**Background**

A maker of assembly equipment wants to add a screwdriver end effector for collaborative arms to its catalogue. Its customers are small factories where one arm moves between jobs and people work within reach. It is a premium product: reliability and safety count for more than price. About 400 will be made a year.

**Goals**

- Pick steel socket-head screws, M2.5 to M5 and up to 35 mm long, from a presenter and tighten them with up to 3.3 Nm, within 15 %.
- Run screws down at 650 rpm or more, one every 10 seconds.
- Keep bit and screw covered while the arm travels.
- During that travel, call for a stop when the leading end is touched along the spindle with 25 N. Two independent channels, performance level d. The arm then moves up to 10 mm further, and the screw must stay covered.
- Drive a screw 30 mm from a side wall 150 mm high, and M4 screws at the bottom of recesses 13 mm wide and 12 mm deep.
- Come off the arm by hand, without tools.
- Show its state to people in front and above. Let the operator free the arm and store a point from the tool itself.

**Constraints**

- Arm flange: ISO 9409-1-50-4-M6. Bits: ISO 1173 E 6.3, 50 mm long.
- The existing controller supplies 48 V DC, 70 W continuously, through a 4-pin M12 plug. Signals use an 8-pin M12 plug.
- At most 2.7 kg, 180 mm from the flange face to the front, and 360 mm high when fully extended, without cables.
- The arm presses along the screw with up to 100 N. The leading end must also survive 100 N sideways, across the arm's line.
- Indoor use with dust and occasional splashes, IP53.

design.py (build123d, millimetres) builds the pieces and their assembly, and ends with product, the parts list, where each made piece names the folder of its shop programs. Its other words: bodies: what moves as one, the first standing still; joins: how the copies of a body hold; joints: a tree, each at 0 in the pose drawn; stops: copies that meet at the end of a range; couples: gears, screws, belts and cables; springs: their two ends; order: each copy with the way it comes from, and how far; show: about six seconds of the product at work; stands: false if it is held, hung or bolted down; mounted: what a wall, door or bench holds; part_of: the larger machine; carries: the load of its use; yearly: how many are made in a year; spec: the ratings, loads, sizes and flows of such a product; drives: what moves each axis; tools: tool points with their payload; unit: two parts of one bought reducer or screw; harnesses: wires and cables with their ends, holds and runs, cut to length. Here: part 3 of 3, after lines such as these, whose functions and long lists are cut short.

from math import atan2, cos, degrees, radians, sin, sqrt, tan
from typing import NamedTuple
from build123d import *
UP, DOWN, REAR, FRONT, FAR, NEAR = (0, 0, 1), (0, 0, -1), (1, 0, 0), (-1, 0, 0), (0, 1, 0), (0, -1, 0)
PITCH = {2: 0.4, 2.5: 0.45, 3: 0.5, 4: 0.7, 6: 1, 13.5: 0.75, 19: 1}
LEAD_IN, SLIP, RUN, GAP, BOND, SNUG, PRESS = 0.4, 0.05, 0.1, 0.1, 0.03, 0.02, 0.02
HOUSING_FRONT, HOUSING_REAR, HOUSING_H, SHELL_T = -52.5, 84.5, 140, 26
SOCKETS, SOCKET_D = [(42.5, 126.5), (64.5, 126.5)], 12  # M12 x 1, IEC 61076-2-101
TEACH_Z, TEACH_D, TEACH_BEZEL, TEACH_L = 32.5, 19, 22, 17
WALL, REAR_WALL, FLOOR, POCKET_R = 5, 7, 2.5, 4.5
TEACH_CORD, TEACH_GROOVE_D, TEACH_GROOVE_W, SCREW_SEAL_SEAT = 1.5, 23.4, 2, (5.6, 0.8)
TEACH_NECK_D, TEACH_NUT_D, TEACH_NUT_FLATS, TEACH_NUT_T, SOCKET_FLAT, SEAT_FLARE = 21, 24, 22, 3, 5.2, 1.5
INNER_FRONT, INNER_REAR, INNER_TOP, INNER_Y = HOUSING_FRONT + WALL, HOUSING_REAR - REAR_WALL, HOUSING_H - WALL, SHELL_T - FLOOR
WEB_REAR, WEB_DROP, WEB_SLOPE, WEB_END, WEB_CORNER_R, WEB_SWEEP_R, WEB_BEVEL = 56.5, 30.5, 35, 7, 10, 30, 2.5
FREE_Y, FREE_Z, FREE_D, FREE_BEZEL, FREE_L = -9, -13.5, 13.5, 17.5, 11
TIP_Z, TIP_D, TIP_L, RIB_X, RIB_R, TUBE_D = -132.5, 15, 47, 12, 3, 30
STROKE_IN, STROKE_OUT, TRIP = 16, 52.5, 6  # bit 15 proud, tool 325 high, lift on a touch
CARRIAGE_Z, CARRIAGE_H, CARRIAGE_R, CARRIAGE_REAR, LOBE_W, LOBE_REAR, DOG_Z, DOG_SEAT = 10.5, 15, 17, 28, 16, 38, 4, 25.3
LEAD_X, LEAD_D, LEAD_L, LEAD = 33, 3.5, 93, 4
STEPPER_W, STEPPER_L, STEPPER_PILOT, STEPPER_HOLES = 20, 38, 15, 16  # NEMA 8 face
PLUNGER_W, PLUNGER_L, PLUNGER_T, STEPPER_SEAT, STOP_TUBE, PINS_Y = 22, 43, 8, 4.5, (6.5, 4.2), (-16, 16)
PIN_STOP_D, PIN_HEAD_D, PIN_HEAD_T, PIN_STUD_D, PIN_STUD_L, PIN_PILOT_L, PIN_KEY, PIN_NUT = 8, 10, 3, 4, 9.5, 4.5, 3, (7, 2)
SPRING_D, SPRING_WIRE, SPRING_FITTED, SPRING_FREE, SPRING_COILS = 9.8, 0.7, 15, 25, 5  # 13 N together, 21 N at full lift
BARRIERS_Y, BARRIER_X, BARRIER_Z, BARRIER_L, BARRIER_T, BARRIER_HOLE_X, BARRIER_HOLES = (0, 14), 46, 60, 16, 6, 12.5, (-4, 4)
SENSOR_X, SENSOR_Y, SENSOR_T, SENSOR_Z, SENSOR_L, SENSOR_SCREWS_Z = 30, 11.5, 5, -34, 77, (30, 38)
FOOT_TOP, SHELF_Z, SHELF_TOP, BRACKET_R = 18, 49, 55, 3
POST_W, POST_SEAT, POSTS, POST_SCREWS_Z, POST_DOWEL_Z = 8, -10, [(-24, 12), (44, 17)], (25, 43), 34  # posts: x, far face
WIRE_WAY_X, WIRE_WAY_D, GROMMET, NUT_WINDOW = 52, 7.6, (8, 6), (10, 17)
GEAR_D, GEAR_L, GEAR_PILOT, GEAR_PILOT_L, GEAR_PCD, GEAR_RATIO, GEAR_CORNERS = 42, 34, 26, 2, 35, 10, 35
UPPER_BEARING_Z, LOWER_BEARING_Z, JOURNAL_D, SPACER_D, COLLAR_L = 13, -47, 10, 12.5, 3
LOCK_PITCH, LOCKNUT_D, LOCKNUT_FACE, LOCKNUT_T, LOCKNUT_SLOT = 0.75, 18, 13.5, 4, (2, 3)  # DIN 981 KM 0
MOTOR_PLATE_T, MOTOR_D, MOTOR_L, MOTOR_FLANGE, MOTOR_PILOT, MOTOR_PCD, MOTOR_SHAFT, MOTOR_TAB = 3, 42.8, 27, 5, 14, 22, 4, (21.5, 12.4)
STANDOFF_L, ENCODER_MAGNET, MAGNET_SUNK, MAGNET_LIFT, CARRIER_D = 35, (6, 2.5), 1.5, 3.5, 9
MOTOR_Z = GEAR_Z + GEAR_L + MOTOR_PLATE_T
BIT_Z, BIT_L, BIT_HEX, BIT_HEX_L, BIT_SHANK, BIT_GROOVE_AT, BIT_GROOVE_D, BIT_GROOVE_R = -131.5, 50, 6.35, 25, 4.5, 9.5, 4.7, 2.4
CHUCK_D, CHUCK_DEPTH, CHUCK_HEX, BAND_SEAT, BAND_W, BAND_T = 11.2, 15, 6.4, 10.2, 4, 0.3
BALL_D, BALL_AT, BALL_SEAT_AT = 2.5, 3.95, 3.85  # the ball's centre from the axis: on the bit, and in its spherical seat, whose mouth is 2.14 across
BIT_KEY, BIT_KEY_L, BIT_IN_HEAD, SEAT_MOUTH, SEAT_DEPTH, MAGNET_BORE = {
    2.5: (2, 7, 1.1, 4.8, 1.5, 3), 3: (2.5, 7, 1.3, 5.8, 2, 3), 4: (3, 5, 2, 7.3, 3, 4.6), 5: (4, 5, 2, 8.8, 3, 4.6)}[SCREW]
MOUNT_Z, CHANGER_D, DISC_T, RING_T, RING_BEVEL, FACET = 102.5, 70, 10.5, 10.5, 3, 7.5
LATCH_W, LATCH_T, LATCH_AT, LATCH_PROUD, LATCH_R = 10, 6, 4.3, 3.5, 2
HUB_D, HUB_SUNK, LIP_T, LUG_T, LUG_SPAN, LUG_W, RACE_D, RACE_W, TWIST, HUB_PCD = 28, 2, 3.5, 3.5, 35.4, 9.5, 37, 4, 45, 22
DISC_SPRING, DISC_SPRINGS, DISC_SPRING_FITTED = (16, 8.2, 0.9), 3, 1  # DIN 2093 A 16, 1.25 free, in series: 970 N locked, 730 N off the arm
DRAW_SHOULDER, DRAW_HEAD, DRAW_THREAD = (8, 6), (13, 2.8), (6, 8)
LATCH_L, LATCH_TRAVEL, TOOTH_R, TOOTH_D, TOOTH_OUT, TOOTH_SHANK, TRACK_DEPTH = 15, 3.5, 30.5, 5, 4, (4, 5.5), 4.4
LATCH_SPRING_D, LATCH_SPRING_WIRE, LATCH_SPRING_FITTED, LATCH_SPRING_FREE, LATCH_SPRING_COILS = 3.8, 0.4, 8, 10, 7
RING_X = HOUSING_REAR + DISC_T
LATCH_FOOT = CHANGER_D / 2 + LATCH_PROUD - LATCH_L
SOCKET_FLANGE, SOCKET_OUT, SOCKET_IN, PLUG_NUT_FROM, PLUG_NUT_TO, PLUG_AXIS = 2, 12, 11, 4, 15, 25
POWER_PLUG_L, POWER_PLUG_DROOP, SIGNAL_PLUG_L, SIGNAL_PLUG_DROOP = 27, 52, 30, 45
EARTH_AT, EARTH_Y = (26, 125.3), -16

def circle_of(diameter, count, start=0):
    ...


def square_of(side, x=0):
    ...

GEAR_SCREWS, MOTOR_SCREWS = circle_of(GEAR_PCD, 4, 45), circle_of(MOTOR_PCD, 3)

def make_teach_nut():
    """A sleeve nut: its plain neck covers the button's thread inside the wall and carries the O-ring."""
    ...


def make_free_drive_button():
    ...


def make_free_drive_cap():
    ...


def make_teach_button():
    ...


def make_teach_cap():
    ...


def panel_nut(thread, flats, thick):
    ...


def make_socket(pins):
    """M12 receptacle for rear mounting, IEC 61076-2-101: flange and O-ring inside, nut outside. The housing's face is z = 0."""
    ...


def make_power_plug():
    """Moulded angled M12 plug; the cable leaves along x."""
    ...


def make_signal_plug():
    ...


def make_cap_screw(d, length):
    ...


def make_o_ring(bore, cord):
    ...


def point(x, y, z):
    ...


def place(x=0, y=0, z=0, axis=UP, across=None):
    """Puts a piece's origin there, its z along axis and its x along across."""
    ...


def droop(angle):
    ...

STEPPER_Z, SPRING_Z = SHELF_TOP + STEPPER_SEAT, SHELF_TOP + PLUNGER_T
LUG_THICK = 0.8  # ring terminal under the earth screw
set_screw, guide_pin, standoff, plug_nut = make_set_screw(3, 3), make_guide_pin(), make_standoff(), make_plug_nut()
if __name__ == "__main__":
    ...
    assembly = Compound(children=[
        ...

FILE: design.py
        place(EARTH_AT[0], EARTH_Y + LUG_THICK, EARTH_AT[1], FAR) * make_cap_screw(3, 6),  # Earth screw-1
        place(WEB_REAR, FREE_Y, FREE_Z, REAR) * make_free_drive_button(),  # Free-drive button-1
        place(WEB_REAR, FREE_Y, FREE_Z, REAR) * make_free_drive_cap(),  # Free-drive cap-1
        place(WEB_REAR + 0.4, FREE_Y, FREE_Z, REAR) * make_o_ring(FREE_D, 1),  # Free-drive seal-1
        place(HOUSING_FRONT, 0, TEACH_Z, FRONT) * make_teach_button(),  # Teach button-1
        place(HOUSING_FRONT, 0, TEACH_Z, FRONT) * make_teach_cap(),  # Teach cap-1
        place(HOUSING_FRONT + WALL / 2, 0, TEACH_Z, FRONT) * make_o_ring(TEACH_NECK_D, TEACH_CORD),  # Teach seal-1
        place(INNER_FRONT, 0, TEACH_Z, REAR) * make_teach_nut(),  # Teach nut-1
        place(SOCKETS[0][0], -SHELL_T, SOCKETS[0][1], NEAR, droop(POWER_PLUG_DROOP)) * make_socket(4),  # Power socket-1
        place(SOCKETS[1][0], -SHELL_T, SOCKETS[1][1], NEAR, droop(SIGNAL_PLUG_DROOP)) * make_socket(8),  # Signal socket-1
        *[place(x, 0.4 - INNER_Y, z, NEAR) * make_o_ring(SOCKET_D, 1) for x, z in SOCKETS],  # Socket seal
        *[place(x, -SHELL_T, z, NEAR) * panel_nut(SOCKET_D, 14, 2.5) for x, z in SOCKETS],  # Socket nut

        place(SOCKETS[0][0], -SHELL_T, SOCKETS[0][1], NEAR, droop(POWER_PLUG_DROOP)) * make_power_plug(),  # Power plug-1
        place(SOCKETS[0][0], -SHELL_T - PLUG_NUT_FROM, SOCKETS[0][1], NEAR) * plug_nut,  # Power plug nut-1
        place(SOCKETS[1][0], -SHELL_T, SOCKETS[1][1], NEAR, droop(SIGNAL_PLUG_DROOP)) * make_signal_plug(),  # Signal plug-1
        place(SOCKETS[1][0], -SHELL_T - PLUG_NUT_FROM, SOCKETS[1][1], NEAR) * plug_nut,  # Signal plug nut-1
    ])


# ---------------------------------------------------------------- product

def made(name, material, finish, **more):
    return {name: {"folder": name.lower().replace(" ", "_"), "material": material, "finish": finish, **more}}


def unit(bought, material, finish, grams, **more):
    return {"bought": bought, "material": material, "finish": finish, "grams": grams, **more}


def thread(d, start, end, male=False, pitch=None):
    return {"male": male, "d": d, "pitch": pitch or PITCH[d], "from": list(start), "to": list(end)}


def tapped(d, spots, start, end):
    return [thread(d, (x, y, start), (x, y, end)) for x, y in spots]


def copies(name, count, first=1):
    return [f"{name}-{k}" for k in range(first, first + count)]


def put(names, way=None, travel=20):
    return {"put": [names] if isinstance(names, str) else names, **({"from": list(way), "travel": travel} if way else {})}


ALUMINIUM, HARD_ALUMINIUM, STAINLESS, ALLOY_STEEL, ACETAL = "aluminium 6061-T6", "aluminium 7075-T6", "stainless steel 303", "alloy steel 42CrMo4", "acetal (POM)"
GEARHEAD = "planetary gearbox 42 mm, one stage 10:1, 5 Nm peak, 10000 rpm in, keyed 8 mm shaft"
MOTOR = "brushless flat motor 43 mm, 48 V 70 W, 9100 rpm, 0.05 Nm/A, 1 ohm, with 10k thermistor in its winding"
STEPPER = "NEMA 8 stepper motor, 38 long, 0.5 A, 8.8 ohm, 0.032 Nm, with four-start lead screw 3.5 x 4 and nut"
FREE_BUTTON, TEACH_BUTTON = "sealed push button switch 13.6 mm, IP67, 24 V, with leads", "stainless push button switch 19 mm, IP67, 24 V, with leads"
POWER_PLUG, SIGNAL_PLUG = "M12 angled plug, 4 pins, moulded on its cable", "M12 angled plug, 8 pins, screened, moulded on its cable"
STEEL, BRASS = "steel C45", "brass C360"

# Screws, nuts and button threads go in with medium threadlocker, which also seals the teach button in its nut and the four plate screws that pass the rear wall.
# The seal strips are cut from self-adhesive sheet, and their butts get a dab of silicone. The changer's lugs and faces carry a film of grease.
# The earth boss and the seats between shells, bracket and nose are masked in anodising, so that all of them are earthed.
PIECES = {
    **made("Main shell", ALUMINIUM, "anodised aluminium"), **made("Cover shell", ALUMINIUM, "anodised aluminium"),
    **made("Nose", ALUMINIUM, "anodised aluminium", threads=[thread(FREE_D, (WEB_REAR, FREE_Y, FREE_Z), (WEB_REAR - FREE_L, FREE_Y, FREE_Z))]),
    **made("Rear plate", ALUMINIUM, "anodised aluminium"),
    **made("Bayonet", STAINLESS, "stainless steel"), **made("Changer ring", HARD_ALUMINIUM, "anodised aluminium"),
    **made("Release latch", STAINLESS, "stainless steel"), **made("Latch tooth", ALLOY_STEEL, "blackened steel"), **made("Latch spring", "spring steel", "steel"),
    **made("Light guide", "PC", "white plastic"), **made("Thermal pad", "silicone", "grey rubber"),
    **made("Shell seal", "rubber NBR", "black rubber"), **made("Corner seal", "rubber NBR", "black rubber"),
    **made("Short seal", "rubber NBR", "black rubber"), **made("Guide seal", "rubber NBR", "black rubber"),
    **made("Drive bracket", ALUMINIUM, "aluminium"), **made("Magnet carrier", ALUMINIUM, "aluminium"),
    **made("Teach nut", STAINLESS, "stainless steel", threads=[thread(TEACH_D, (0, 0, TEACH_NUT_T), (0, 0, 2 * GAP - WALL))]),
    **made("Quill", ALUMINIUM, "aluminium"), **made("Thrust tube", ALUMINIUM, "aluminium"), **made("Motor plate", ALUMINIUM, "aluminium"),
    **made("Spindle", ALLOY_STEEL, "blackened steel"), **made("Coupling", ALLOY_STEEL, "blackened steel"),
    **made("Bearing spacer", STAINLESS, "stainless steel"), **made("Bit holder", STAINLESS, "stainless steel"), **made("Screw seat", STAINLESS, "stainless steel"),
    **made("Sleeve", ALUMINIUM, "#3a9fc0 anodised aluminium"), **made("Sleeve tip", ALUMINIUM, "#3a9fc0 anodised aluminium"), **made("Carriage", ALUMINIUM, "aluminium"),
    **made("Plunger", ALUMINIUM, "aluminium"), **made("Sensor bracket", ALUMINIUM, "aluminium"),
    **made("Guide pin", STAINLESS, "stainless steel", threads=[thread(PIN_STUD_D, (0, 0, -PIN_PILOT_L), (0, 0, -PIN_STUD_L), True)]),
    **made("Trip spring", "spring steel", "steel"), **made("Slide bush", ACETAL, "black plastic"), **made("Nose bush", "PTFE", "black plastic"),
    **made("Wiper", "felt", "grey felt"), **made("Inner wiper", "felt", "grey felt"), **made("End stop", "rubber NBR", "black rubber"),
    **made("Main board", "FR4", "green"), **made("Light board", "FR4", "green"), **made("Encoder board", "FR4", "green"),

    "Gearhead": unit(GEARHEAD, STEEL, "blackened steel", 185, threads=tapped(4, GEAR_SCREWS, 0, 9) + tapped(3, square_of(GEAR_CORNERS), GEAR_L, GEAR_L - 6)),
    "Gearhead output": unit(GEARHEAD, STEEL, "steel", 70), "Sun pinion": unit(GEARHEAD, STEEL, "steel", 5),
    "Motor stator": unit(MOTOR, STEEL, "copper", 85, threads=tapped(3, MOTOR_SCREWS, 0, MOTOR_FLANGE)), "Motor rotor": unit(MOTOR, STEEL, "steel", 56),
    "Stepper": unit(STEPPER, STEEL, "black paint", 62, threads=tapped(2, square_of(STEPPER_HOLES), 0, 3.5)),
    "Lead screw": unit(STEPPER, STAINLESS, "stainless steel", 21), "Lead nut": unit(STEPPER, ACETAL, "white plastic", 1),
    "Light barrier": unit("slotted light barrier 5 V, gap 6 mm, with leads", "PBT-GF30", "black plastic", 3),
    "Position sensor": unit("magnetic position sensor 70 mm, 5 V, analogue, with leads", "PBT-GF30", "dark blue plastic", 8,
                            threads=[thread(2.5, (0, 0, z - SENSOR_Z), (-5.5, 0, z - SENSOR_Z)) for z in SENSOR_SCREWS_Z]),
    "Free-drive button": unit(FREE_BUTTON, "PA6", "black plastic", 4, threads=[thread(FREE_D, (0, 0, 0), (0, 0, -FREE_L), True)]),
    "Free-drive cap": unit(FREE_BUTTON, "PA6", "#1f7fd0 plastic", 1),
    "Teach button": unit(TEACH_BUTTON, STAINLESS, "stainless steel", 14, threads=[thread(TEACH_D, (0, 0, 0), (0, 0, -TEACH_L), True, 1)]),
    "Teach cap": unit(TEACH_BUTTON, STAINLESS, "stainless steel", 3),
    **{name: unit(f"M12 panel socket for rear mounting, with flat, {kind}, with leads", BRASS, "nickel", 12,
                  threads=[thread(SOCKET_D, (0, 0, -1.5), (0, 0, SOCKET_OUT), True, 1)])
       for name, kind in (("Power socket", "4 pins, 63 V 4 A a pin"), ("Signal socket", "8 pins, 30 V"))},
    "Socket nut": unit("panel nut M12 x 1", BRASS, "nickel", 1.2, threads=[thread(SOCKET_D, (0, 0, 0), (0, 0, 2.5), pitch=1)]),
    "Power plug": unit(POWER_PLUG, "PA6", "#3fa646 plastic", 7), "Signal plug": unit(SIGNAL_PLUG, "PA6", "#1f6fc8 plastic", 9),
    **{name: unit(bought, BRASS, "nickel", 5, threads=[thread(SOCKET_D, (0, 0, 0), (0, 0, SOCKET_OUT - PLUG_NUT_FROM), pitch=1)])
       for name, bought in (("Power plug nut", POWER_PLUG), ("Signal plug nut", SIGNAL_PLUG))},
    "Bit": unit(f"screwdriver bit ISO 1173 E 6.3 x 50, hexagon {BIT_KEY}", "tool steel O1", "steel", 9),
    "Detent ball": {"bought": "BALL 2.5"}, "Detent band": unit("spring ring clip for a 10.2 groove, 9.5 free, 4 x 0.3", "spring steel", "blackened steel", 0.3, flexible=True),
    "Ring magnet": unit(f"neodymium ring magnet 8 x {MAGNET_BORE} x 4", STEEL, "nickel", 1),
    "Encoder magnet": unit("neodymium encoder magnet 6 x 2.5, magnetised across its diameter", STEEL, "nickel", 0.5), "Carriage magnet": {"bought": "MAGNET 4x1.5"},
    "Guide rod": unit("hardened ground shaft 5 h6 x 105", "hardened shaft steel", "chrome", 16),
    "Ball bush": unit("linear ball bushing LM5, 5 x 10 x 15", "bearing steel 100Cr6", "steel", 4),
    "Disc spring": unit("disc spring DIN 2093 A 16 x 8.2 x 0.9, free height 1.25", "spring steel", "blackened steel", 1),
    "Draw screw": unit("low-head shoulder screw 8 x 6, M6 x 8", ALLOY_STEEL, "blackened steel", 6.5, threads=[thread(DRAW_THREAD[0], (0, 0, 0), (0, 0, -DRAW_THREAD[1]), True)]),
    "Lower bearing inner ring": {"bought": "BEARING 6800"}, "Lower bearing outer ring": {"bought": "BEARING 6800"},
    "Upper bearing inner ring": {"bought": "BEARING 6900"}, "Upper bearing outer ring": {"bought": "BEARING 6900"},
    "Locknut": unit("slotted locknut DIN 981 KM 0, M10 x 0.75", STEEL, "steel", 4, threads=[thread(JOURNAL_D, (0, 0, 0), (0, 0, LOCKNUT_T), pitch=LOCK_PITCH)]),
    "Spindle key": unit("parallel key DIN 6885 A 2 x 2 x 10", STEEL, "steel", 0.3),
    "Nose seal": unit("O-ring 64 x 1.5", "rubber NBR", "black rubber", 0.5), "Socket seal": {"bought": "ORING 12x1"},
    "Teach seal": {"bought": "ORING 21x1.5"}, "Free-drive seal": {"bought": "ORING 13.5x1"}, "Screw seal": {"bought": "ORING 3.5x1"},
    "Seal plug": unit("round rubber cord 2, cut 2.7 long", "rubber NBR", "black rubber", 0.01),
    "Lead grommet": unit("silicone cable sleeve 6 x 8 x 5", "silicone", "black rubber", 0.2),
    "Bush ring": unit("flat snap ring without lugs for a 33 mm bore, 0.65 thick", "spring steel", "steel", 0.8, flexible=True),
    "Standoff": unit("hexagon spacer M3 x 35, male and female", BRASS, "nickel", 6.5,
                     threads=[thread(3, (0, 0, 0), (0, 0, -8), True), thread(3, (0, 0, STANDOFF_L), (0, 0, STANDOFF_L - 7))]),
    **{name: {"bought": bought} for bought, names in {
        "ISO2338 2x6": ["Light guide pin"], "ISO2338 6x18": ["Flange dowel"], "ISO4035 M4": ["Guide pin nut"], "ISO4762 M2x5": ["Stepper screw", "Tip screw"],
        "ISO2338 3x8": ["Shell dowel", "Nose dowel", "Bracket dowel", "Bayonet dowel"],
        "ISO4762 M2x8": ["Lead nut screw"], "ISO4762 M2.5x6": ["Board screw"], "ISO4762 M2.5x10": ["Position sensor screw"],
        "ISO4762 M3x6": ["Earth screw"], "ISO4762 M3x8": ["Sensor bracket screw"], "ISO4762 M3x12": ["Barrier screw", "Dog screw"],
        "ISO4762 M3x30": ["Shell screw"], "ISO7380 M4x10": ["Disc screw"], "ISO7380 M4x12": ["Nose screw"],
        "ISO4762 M4x30": ["Front post screw"], "ISO4762 M4x35": ["Rear post screw"], "ISO4026 M3x3": ["Set screw"],
        "ISO10642 M3x8": ["Motor screw"], "ISO10642 M4x12": ["Tail screw"], "ISO10642 M4x16": ["Gearhead screw"], "ISO7380 M3x6": ["Encoder screw"]}.items() for name in names},
    "Flange screw": {"bought": "ISO7380 M6x12", "hosted": True},
}

SPINDLE_SET = ["Spindle-1", "Lower bearing inner ring-1", "Upper bearing inner ring-1", "Bearing spacer-1", "Locknut-1", "Spindle key-1", "Coupling-1",
               "Gearhead output-1", "Bit-1", "Detent ball-1", "Detent band-1", "Bit holder-1", "Ring magnet-1", "Screw seat-1", *copies("Set screw", 2)]
BODIES = {
    "arm flange": ["Changer ring-1", "Flange dowel-1", "Latch spring-1", *copies("Flange screw", 4)],
    "latch": ["Release latch-1", "Latch tooth-1"],
    "spindle": SPINDLE_SET,
    "rotor": ["Motor rotor-1", "Sun pinion-1", "Magnet carrier-1", "Encoder magnet-1"],
    "plunger": ["Plunger-1", "Stepper-1", *copies("Stepper screw", 4), *copies("Slide bush", 2)],
    "lead screw": ["Lead screw-1"],
    "sleeve": ["Sleeve-1", "Sleeve tip-1", *copies("Tip screw", 3), "Carriage-1", "Dog screw-1", "Carriage magnet-1", "Lead nut-1",
               *copies("Lead nut screw", 2), *copies("Ball bush", 2)],
    "free-drive cap": ["Free-drive cap-1"], "teach cap": ["Teach cap-1"],
}

# With the cover off, every inner plug is in reach, and nose and drives lift out whole by four post screws, which frees the boards.
ORDER = [
    {"group": "spindle", "steps": [
        put("Spindle-1"), put("Detent ball-1", FAR), put("Detent band-1", DOWN),
        put(["Lower bearing inner ring-1", "Lower bearing outer ring-1"], UP, 100), put("Bearing spacer-1", UP, 100),
        put(["Upper bearing inner ring-1", "Upper bearing outer ring-1"], UP, 40), put("Locknut-1", UP, 30),
        put("Spindle key-1", REAR), put("Coupling-1", UP), put("Set screw-1", FRONT)]},
    {"group": "quill", "steps": [put("Quill-1"), put("@spindle", UP, 165), put("Thrust tube-1", UP, 50)]},
    {"group": "motor", "steps": [
        put(["Motor stator-1", "Motor rotor-1"]), put("Magnet carrier-1", UP), put("Encoder magnet-1", UP), put("Motor plate-1", DOWN, 30), put(copies("Motor screw", 3), DOWN)]},
    {"group": "gearmotor", "steps": [  # the pinion comes with the gearhead but goes in bonded to the motor's shaft
        put(["Gearhead-1", "Gearhead output-1", "Sun pinion-1"]), put("@motor", UP, 30), put(copies("Standoff", 4), UP, 45)]},
    {"group": "plunger", "steps": [
        put("Plunger-1"), put(copies("Slide bush", 2), UP), put(["Stepper-1", "Lead screw-1"], UP, 105), put(copies("Stepper screw", 4), DOWN)]},
    {"group": "drive", "steps": [
        put("Drive bracket-1"), put("Lead grommet-1", DOWN), put("@quill", UP, 165), put("@gearmotor", UP, 30), put(copies("Gearhead screw", 4), DOWN, 60),
        {"put": ["Inner wiper-1"], "in_place": "opened"}, put("Position sensor-1", DOWN, 40), put(copies("Position sensor screw", 2), REAR)]},
    {"group": "sleeve", "steps": [
        put("Carriage-1"), put(copies("Ball bush", 2), DOWN), put("Carriage magnet-1", REAR),
        put("Sleeve-1", DOWN), put("Dog screw-1", REAR, 30), put("Lead nut-1", UP), put(copies("Lead nut screw", 2), UP)]},
    {"group": "cartridge", "steps": [
        put("Nose-1"), put("Nose bush-1", UP, 105), put("Nose bush-2", UP, 95), put("Wiper-1", UP, 85), put("Nose bush-3", UP, 80),
        put("Bush ring-1", UP, 65), put("Free-drive seal-1", REAR), put(["Free-drive button-1", "Free-drive cap-1"], REAR),
        put(copies("Guide rod", 2), UP, 70), put(copies("End stop", 2), UP, 100), put("@sleeve", UP, 195),
        # The rods' compound cures with the bracket on, so that carriage and bracket line them up.
        {"put": ["Nose seal-1"], "in_place": "opened"}, put(copies("Nose dowel", 2), UP), put("@drive", UP, 160),
        {"put": copies("Nose screw", 2), "path": [[0, 0, 15], [-15, 0, 0]]}, {"put": copies("Nose screw", 2, 3), "path": [[0, 0, 15], [20, 0, 0]]},
        # The lead screw is steep enough to spin itself into its nut under a straight push of 5 N, with the sleeve held.
        put("@plunger", UP, 170), put(copies("Trip spring", 2), UP), put(copies("Guide pin", 2), UP, 35),
        *[{"put": [name], "path": [[0, 0, -3.7], [0, y, 0]]} for name, y in zip(copies("Guide pin nut", 2), PINS_Y)],
        put("Encoder board-1", UP), put(copies("Encoder screw", 4), UP),
        put("Sensor bracket-1", REAR), put(copies("Sensor bracket screw", 2), REAR), put(copies("Light barrier", 2), REAR), put(copies("Barrier screw", 4), UP)]},
    {"group": "bit", "steps": [
        put("Bit-1"), put("Bit holder-1", DOWN, 30), put("Set screw-2", FRONT), put("Ring magnet-1", DOWN), put("Screw seat-1", DOWN)]},
    {"group": "teach button", "steps": [put("Teach nut-1"), put("Teach seal-1", FRONT), put(["Teach button-1", "Teach cap-1"], FRONT, 25)]},
    {"group": "cover", "steps": [put("Cover shell-1"), put("Guide seal-1", NEAR), put(copies("Seal plug", 2), NEAR)]},
    {"group": "tool", "steps": [
        put("Main shell-1"), put(copies("Shell dowel", 2) + copies("Bracket dowel", 2) + copies("Light guide pin", 2), FAR),
        put(["Shell seal-1", "Corner seal-1", "Short seal-1"], FAR),
        put(copies("Socket seal", 2), FAR, 30), put(["Power socket-1", "Signal socket-1"], FAR, 45), put(copies("Socket nut", 2), NEAR),
        put("Thermal pad-1", FAR, 30), put(["Main board-1", "Light board-1"], FAR, 30), put(copies("Board screw", 7), FAR, 30), put("Earth screw-1", FAR, 30),
        put("Light guide-1", FAR), put("@teach button", FAR, 30),
        put("@cartridge", FAR, 60), put(copies("Front post screw", 2) + copies("Rear post screw", 2), FAR, 45),
        put(copies("Screw seal", 4), FAR), put("@cover", FAR, 40), put(copies("Shell screw", 4), FAR, 40),
        put("Rear plate-1", REAR), put(copies("Disc screw", 4) + copies("Tail screw", 2), REAR),
        put(copies("Bayonet dowel", 2), REAR), put("Bayonet-1", REAR), *[put(name, REAR) for name in copies("Disc spring", DISC_SPRINGS)], put("Draw screw-1", REAR),
        put("Sleeve tip-1", DOWN, 30), put(copies("Tip screw", 3), DOWN, 65),
        {**put("@bit", DOWN, 60), "aside": {"Detent ball-1": [0, (CHUCK_HEX + BALL_D) / 2 - BALL_AT, 0]}}]},
    put("Changer ring-1"), put("Flange dowel-1", REAR), put("Latch spring-1", UP), put("Release latch-1", UP), put("Latch tooth-1", FRONT),
    put(copies("Flange screw", 4), FRONT, 25),
    {**put("@tool", FRONT, 30), "turn": {"at": point(RING_X, 0, MOUNT_Z), "axis": list(REAR), "angle": TWIST},
     "aside": {name: [0, 0, -LATCH_TRAVEL] for name in BODIES["latch"]}},
    put(["Power plug-1", "Power plug nut-1"], NEAR), put(["Signal plug-1", "Signal plug nut-1"], NEAR),
]
FITTED = [name for step in ORDER for part in step.get("steps", [step]) for name in part["put"] if name[0] != "@"]
BODIES["housing"] = [name for name in FITTED if not any(name in body for body in BODIES.values())]


def joint(name, kind, on, moves, at, axis, **more):
    return {"name": name, "type": kind, "on": on, "moves": moves, "at": point(*at), "axis": list(axis), **more}


def board_end(board, ref, **more):
    return {"board": f"{board} board-1", "ref": ref, **more}


def leads(on, at, out, row, pitch):
    return {"on": on, "by": "lead", "at": point(*at), "out": list(out), "row": list(row), "pitch": pitch}


def socket_leads(on, spot, count):
    x, y, z = spot[0], SOCKET_IN - SHELL_T, spot[1]
    return {"on": on, "by": "lead", "at": point(x, y, z), "out": list(FAR),
            "pins": {str(k): point(x + u, y, z + v) for k, (u, v) in enumerate(circle_of(5, count, 45), 1)}}


def harness(name, start, end, length, way, size, wires, after="Rear post screw-2", **run):
    """Wires (net, colour, amps) from pin to like pin, led along a way."""
    return {"name": name, "after": after, "ends": {"a": start, "b": end}, "runs": [{"via": ["a", length, *(point(*spot) for spot in way), "b"], **run}],
            "wires": [[net, f"a.{k}", f"b.{k}", f"{size} {colour}", amps] for k, (net, colour, amps) in enumerate(wires, 1)]}


def outer_cable(name, spot, plug_length, angle, kind, d, cores, runs, holds=()):
    """From a moulded plug down and back under the wrist, where it goes on along the arm to the controller."""
    way = droop(angle)
    start = point(spot[0] + plug_length * way[0], -SHELL_T - PLUG_AXIS, spot[1] + plug_length * way[2])
    end, heading = CABLE_ENDS[name]
    return {"name": f"{name} cable", "holds": dict(holds), "runs": runs,
            "ends": {"a": {"on": f"{name} socket-1", "drawn": f"{name} plug-1", "by": f"M12 {len(cores)}", "at": start, "out": list(NEAR), "exit": list(way)},
                     "b": {"by": "open", "body": "housing", "at": point(*end), "out": [-v for v in heading]}},
            "cables": [{"kind": kind, "d": d, "from": "a", "to": "b", "cores": [[net, str(k), str(k), colour, amps] for k, (net, colour, amps) in enumerate(cores, 1)]}]}


POWER_WIRES = [("VIN", "brown", 1.2), ("VIN", "white", 1.2), ("GND", "blue", 1.2), ("GND", "black", 1.2)]
SIGNAL_WIRES = [("RS485_A", "white", 0.05), ("RS485_B", "brown", 0.05), ("COMMON", "green", 0.02), ("STOP_A_IN", "yellow", 0.01), ("STOP_A_OUT", "grey", 0.01),
                ("STOP_B_IN", "pink", 0.01), ("STOP_B_OUT", "blue", 0.01), ("EARTH", "red", 0)]
ENCODER_WIRES = [("+5V", "red", 0.5), ("+3V3", "orange", 0.02), ("GND", "black", 0.5), ("CS", "white", 0.01), ("SCK", "yellow", 0.01), ("MISO", "green", 0.01),
                 ("MOSI", "blue", 0.01), ("LIGHT", "violet", 0.01), ("TEACH", "grey", 0.01)]
FINE, HEAVY = "AWG28 PTFE", "AWG20 silicone"
CABLE_ENDS = {"Power": ((210, 4, 63.5), (0.82, 0.53, 0.22)), "Signal": ((220, 4, 63), (0.66, 0.65, 0.38))}

# Rails: 48 V from the process controller through the power socket and an 8 A fuse, 2.4 A at full power; from it 12 V 1 A (LM5164),
#   then 5 V 0.7 A (AP63205), then 3.3 V 0.1 A (AP2112). The 12 V rail gives 0.78 A at most: 0.45 A to the stepper and 0.33 A to the 5 V converter.
# Spindle motor: DRV8353 and six 100 V MOSFETs with four-terminal shunts, 2.7 A without end and 9 A peak; harness Motor, with the winding's thermistor.
#   Torque is taken from the current, by each tool's own calibration curve and the motor's temperature, to 10 %. The motor is stopped at 110 C.
# Rotor angle: AS5047D on 3.3 V, by SPI; harness Encoder. It also takes 5 V and data to the LEDs, and the teach button back (Light, Teach).
# Sleeve stepper: DRV8848 on 12 V, chopped to 0.5 A a coil moving (4.4 W) and 0.25 A standing (1.1 W); harness Stepper.
#   Pushed back by a touch, the stepper feeds the 12 V rail, and a suppressor diode takes that up.
#   The sleeve stays out until its tip is 4 mm from the work or presenter, and draws in at the arm's pace, 50 mm/s at most.
# Sleeve position: 5 V sensor to an analogue input; harness Position.
# Stop: two light barriers on 5 V (Trip A, Trip B). Each one cuts the motor bridge and opens its own channel of the arm's protective stop.
#   The controller can open both channels, but not close them: it holds a trip until reset, and trips if the sleeve isn't where it was sent.
# Free-drive button: an input; harness Free drive. RS-485, both stop channels and the housing's earth leave by the signal socket. No brake, no fan.
SIGNAL_HARNESS = harness("Signal", socket_leads("Signal socket-1", SOCKETS[1], 8), board_end("Main", "J2"), 50,
                         [(64.5, -3, 126), (65, 5, 117), (65.3, -2, 108)], "AWG26 PTFE", SIGNAL_WIRES[:7], "Earth screw-1", cover="twisted")
SIGNAL_HARNESS["ends"]["earth"] = {"on": "Earth screw-1", "by": "ring M3", "at": point(EARTH_AT[0], EARTH_Y, EARTH_AT[1]), "out": list(droop(32)), "row": list(FAR)}
SIGNAL_HARNESS["runs"].append(["a", 50, point(60, -5, 124), point(48, -3, 119), point(38, -8, 117), "earth"])
SIGNAL_HARNESS["wires"].append(["EARTH", "a.8", "earth.1", "AWG24 silicone green-yellow", 0])
MOTOR_LEADS = [(-1.1, -1), (1, -1), (-1.1, 1), (0.6, 1), (1.7, 1)]  # three phases and the thermistor, across and up the motor's tab
MOTOR_HARNESS = harness("Motor", {"on": "Motor stator-1", "by": "lead", "at": point(*MOTOR_TAB, MOTOR_Z + MOTOR_FLANGE / 2), "out": list(REAR),
                                  "pins": {str(k): point(MOTOR_TAB[0], MOTOR_TAB[1] + u, MOTOR_Z + MOTOR_FLANGE / 2 + v) for k, (u, v) in enumerate(MOTOR_LEADS, 1)}},
                        board_end("Main", "J3"), 56, [(43, 16, 96), (57, 13, 90)], HEAVY, [("PHASE_A", "red", 2.7), ("PHASE_B", "black", 2.7), ("PHASE_C", "white", 2.7)])
MOTOR_HARNESS["ends"]["heat"] = board_end("Main", "J10")
MOTOR_HARNESS["runs"].append(["a", 72, point(43, 18, 101), point(64, 15, 97), point(72, 3, 88), "heat"])
MOTOR_HARNESS["wires"] += [["WINDING", "a.4", "heat.1", f"{FINE} yellow", 0.01], ["GND", "a.5", "heat.2", f"{FINE} black", 0.01]]
HARNESSES = [  # inside the housing
    harness("Power", socket_leads("Power socket-1", SOCKETS[0], 4), board_end("Main", "J1"), 50, [(42.5, 3, 127), (42.5, 12, 118)], HEAVY, POWER_WIRES, "Earth screw-1"),
    SIGNAL_HARNESS,
    MOTOR_HARNESS,
    harness("Encoder", board_end("Encoder", "J1"), board_end("Main", "J4"), 22, [(29, 1, 114)], FINE, ENCODER_WIRES),
    harness("Light", board_end("Encoder", "J2"), board_end("Light", "J1"), 50, [(-27, 14, 105), (-32, 12, 89)], FINE, [ENCODER_WIRES[k] for k in (0, 2, 7, 8)]),
    harness("Teach", leads("Teach button-1", (HOUSING_FRONT + TEACH_L + 2.5, 0, TEACH_Z + 1), UP, FAR, 4), board_end("Light", "J2"), 45, [(-33, 4, 48), (-33, 10, 62)],
            FINE, [("TEACH", "grey", 0.01), ("GND", "black", 0.01)]),
    harness("Free drive", leads("Free-drive button-1", (WEB_REAR - FREE_L - 2.5, FREE_Y, FREE_Z + 1), UP, FAR, 4), board_end("Main", "J9"), 57,
            [(46, -6, 0), (50.8, -0.5, 10), (WIRE_WAY_X, 0, 20), (54, -1, 26)], FINE, [("FREE", "blue", 0.01), ("GND", "black", 0.01)]),
    harness("Stepper", leads("Stepper-1", (LEAD_X + STEPPER_W / 2, 0, STEPPER_Z + 20), REAR, FAR, 1.2), board_end("Main", "J5"), 45, [(56, 5, 78), (69, 5, 73)],
            "AWG28 silicone", [("COIL_A1", "black", 0.5), ("COIL_A2", "green", 0.5), ("COIL_B2", "blue", 0.5), ("COIL_B1", "red", 0.5)]),
    harness("Position", leads("Position sensor-1", (SENSOR_X + 4, SENSOR_Y + SENSOR_T / 2, POST_DOWEL_Z), FAR, UP, 1), board_end("Main", "J8"), 60,
            [(38, 19.5, POST_DOWEL_Z), (50, 19.5, POST_DOWEL_Z), (62, 8, 29)], FINE, [("+5V", "brown", 0.02), ("POSITION", "white", 0.01), ("GND", "blue", 0.02)]),
    *[harness(f"Trip {channel}", leads(f"Light barrier-{k}", (BARRIER_X + BARRIER_L, BARRIERS_Y[k - 1], BARRIER_Z + BARRIER_T / 2), REAR, FAR, 1),
              board_end("Main", ref, keyed="the two channels are alike and may be swapped"), length, way, FINE,
              [("+5V", "brown", 0.02), (f"TRIP_{channel}", "black", 0.01), ("GND", "blue", 0.02)])
      for k, channel, ref, length, way in ((2, "A", "J6", 45, [(71, 13, 51), (72.5, 2, 38)]), (1, "B", "J7", 28, [(70, 1, 55), (72.5, -2, 47)]))],
    outer_cable("Power", SOCKETS[0], POWER_PLUG_L, POWER_PLUG_DROOP, "4x0.34 black robot cable", 4.6, POWER_WIRES,
                [["a", 174, point(77, -51, 91), point(101, -48, 77.5), point(125, -42, 67.5), point(153, -32, 60), point(179, -18, 58), "b"]]),
    outer_cable("Signal", SOCKETS[1], SIGNAL_PLUG_L, SIGNAL_PLUG_DROOP, "8x0.14 grey screened robot cable", 5.8, SIGNAL_WIRES,
                [["a", 55, point(103.5, -51, 89.5), "label"], {"via": ["label", 23.7, "label end"], "cover": "white shrink"},
                 ["label end", 90.5, point(171, -35, 53.5), point(190, -24, 52), point(208, -8.5, 57), "b"]],
                {"label": {"at": point(129, -49, 72), "along": [0.84, 0.17, -0.52]}, "label end": {"at": point(149, -44, 60.5), "along": [0.86, 0.25, -0.45]}}),
]

product = {
    "name": "Collaborative screwdriver end effector, 3.3 Nm",
    "yearly": 400,
    "part_of": "collaborative robot arm",
    "stands": False,
    "mounted": ["Changer ring-1", *copies("Flange screw", 4)],
    "pieces": PIECES,
    "bodies": BODIES,
    "joins": [
        *[[name, holder, "press"] for holder, names in {
            "Main shell-1": copies("Shell dowel", 2) + copies("Bracket dowel", 2) + copies("Light guide pin", 2),
            "Nose-1": copies("Nose dowel", 2) + copies("Nose bush", 3), "Drive bracket-1": ["Lead grommet-1"],
            "Plunger-1": copies("Slide bush", 2),  # each captive on its pin
            "Guide rod-1": ["End stop-1"], "Guide rod-2": ["End stop-2"],
            "Rear plate-1": copies("Bayonet dowel", 2), "Changer ring-1": ["Flange dowel-1"], "Release latch-1": ["Latch tooth-1"]}.items() for name in names],
        ["Magnet carrier-1", "Motor rotor-1", "glue"], ["Encoder magnet-1", "Magnet carrier-1", "glue"],
        *[[name, "Carriage-1", "glue"] for name in ["Carriage magnet-1", *copies("Ball bush", 2)]],
        ["Ring magnet-1", "Bit holder-1", "glue"], ["Screw seat-1", "Bit holder-1", "glue"],
        *[[f"{name} seal-1", "Main shell-1", "glue"] for name in ("Shell", "Corner", "Short")],
        *[[name, "Cover shell-1", "glue"] for name in ["Guide seal-1", *copies("Seal plug", 2)]],
        ["Sun pinion-1", "Motor rotor-1", "glue"], *[[name, "Nose-1", "glue"] for name in copies("Guide rod", 2)],  # retaining compound; the pinion drives by its flat
        ["Light guide-1", "Main shell-1", "glue"],  # neutral silicone, which seals this side
        ["Detent band-1", "Spindle-1", "clamp"], ["Bush ring-1", "Nose-1", "snap"]],
    "joints": [
        joint("latch", "slide", "arm flange", "latch", (RING_X + LATCH_AT, 0, MOUNT_Z + TOOTH_R), DOWN, range=[0, LATCH_TRAVEL]),
        joint("changer", "hinge", "arm flange", "housing", (RING_X, 0, MOUNT_Z), REAR, range=[0, TWIST], after={"latch": LATCH_TRAVEL},
              holds_by=["Latch tooth-1", "Rear plate-1"]),
        joint("spindle", "hinge", "housing", "spindle", (0, 0, UPPER_BEARING_Z), DOWN),
        joint("rotor", "hinge", "housing", "rotor", (0, 0, MOTOR_Z), DOWN),
        joint("trip", "slide", "housing", "plunger", (LEAD_X, 0, SHELF_TOP), UP, range=[0, TRIP]),
        joint("sleeve", "slide", "plunger", "sleeve", (0, 0, CARRIAGE_Z), DOWN, range=[-STROKE_IN, STROKE_OUT]),
        joint("lead screw", "hinge", "plunger", "lead screw", (LEAD_X, 0, STEPPER_Z), UP),
        joint("free-drive button", "slide", "housing", "free-drive cap", (WEB_REAR, FREE_Y, FREE_Z), FRONT, range=[0, 1.5]),
        joint("teach button", "slide", "housing", "teach cap", (HOUSING_FRONT, 0, TEACH_Z), REAR, range=[0, 1.5])],
    "stops": [{"joint": name, "at": at, "between": [a, b]} for name, at, a, b in (
        ("latch", 0, "Latch tooth-1", "Rear plate-1"), ("latch", LATCH_TRAVEL, "Release latch-1", "Changer ring-1"),
        ("changer", 0, "Flange dowel-1", "Rear plate-1"), ("changer", TWIST, "Flange dowel-1", "Rear plate-1"),
        ("trip", 0, "Plunger-1", "Drive bracket-1"), ("trip", TRIP, "Plunger-1", "Guide pin-1"),
        ("sleeve", -STROKE_IN, "Lead nut-1", "Plunger-1"), ("sleeve", STROKE_OUT, "Carriage-1", "End stop-1"))],
    "couples": [
        {"follows": "rotor", "drive": "spindle", "ratio": GEAR_RATIO, "between": ["Sun pinion-1", "Gearhead output-1"], "unit": True},
        {"follows": "lead screw", "drive": "sleeve", "ratio": 360 / LEAD, "between": ["Lead screw-1", "Lead nut-1"], "unit": True}],
    "springs": [
        {"copy": "Latch spring-1", "from": ["arm flange", point(RING_X + LATCH_AT, 0, MOUNT_Z + LATCH_FOOT - LATCH_TRAVEL)],
         "to": ["latch", point(RING_X + LATCH_AT, 0, MOUNT_Z + LATCH_FOOT - LATCH_TRAVEL + LATCH_SPRING_FITTED)]},
        *[{"copy": name, "from": ["plunger", point(LEAD_X, y, SPRING_Z)], "to": ["housing", point(LEAD_X, y, SPRING_Z + SPRING_FITTED)]}
          for name, y in zip(copies("Trip spring", 2), PINS_Y)]],
    "drives": [
        # 0.134 Nm without end and 0.42 Nm at 9 A, through 10:1 at 90 %. 3.3 Nm takes 7.6 A, 9 V and 70 W with the winding at 75 C; 730 rpm takes 39 V.
        # The motor brakes into its own winding, down to 50 rpm before the head seats.
        {"joint": "spindle", "by": ["Motor stator-1", "Motor rotor-1"], "rated": 1.2, "peak": 3.8, "speed": 730 * 6},
        # 0.019 Nm at full speed (750 rpm) and 0.026 Nm running slowly, through a 4 mm lead at 68 % (60 % backward): a blocked sleeve lifts the plunger before it stalls.
        {"joint": "sleeve", "by": ["Stepper-1", "Lead screw-1"], "rated": 20, "peak": 28, "speed": 50}],
    "tools": [{"on": "Bit-1", "at": point(0, 0, BIT_Z), "payload_kg": 0.01}],  # one screw, up to M5 x 35
    "carries": [{"on": ["Bit-1"], "newtons": 100, "way": list(UP)}],  # the arm's thrust on the screw
    "harnesses": HARNESSES,
    "order": ORDER,
    "show": [
        {"move": {"sleeve": -STROKE_IN, "spindle": -180}, "seconds": 0.8},  # the bit turns onto the presented screw
        {"move": {"sleeve": STROKE_OUT}, "seconds": 1.5},  # shielded for travel
        {"move": {"trip": TRIP}, "seconds": 0.2}, {"move": {"sleeve": STROKE_OUT - 12}, "seconds": 0.3},  # a touch stops the arm, and the sleeve gives way
        {"move": {"trip": 0}, "seconds": 0.2},
        {"move": {"sleeve": -STROKE_IN, "spindle": 1800}, "seconds": 2, "steady": True},  # run-down
        {"move": {"spindle": 1890}, "seconds": 0.7},  # tightening
        {"light": True, "seconds": 0.5}, {"move": {"sleeve": 0}, "seconds": 0.5}],
    "spec": {"grams": 2400, "volts": 48, "watts": 70, "ip": 53, "mates": [["Changer ring-1", "PCD 50"]],
             "loads": [{"joint": "spindle", "newton_metres": 3.3}, {"on": "Sleeve tip-1", "newtons": 100, "way": list(FAR), "at": point(0, 0, TIP_Z)}]},
}
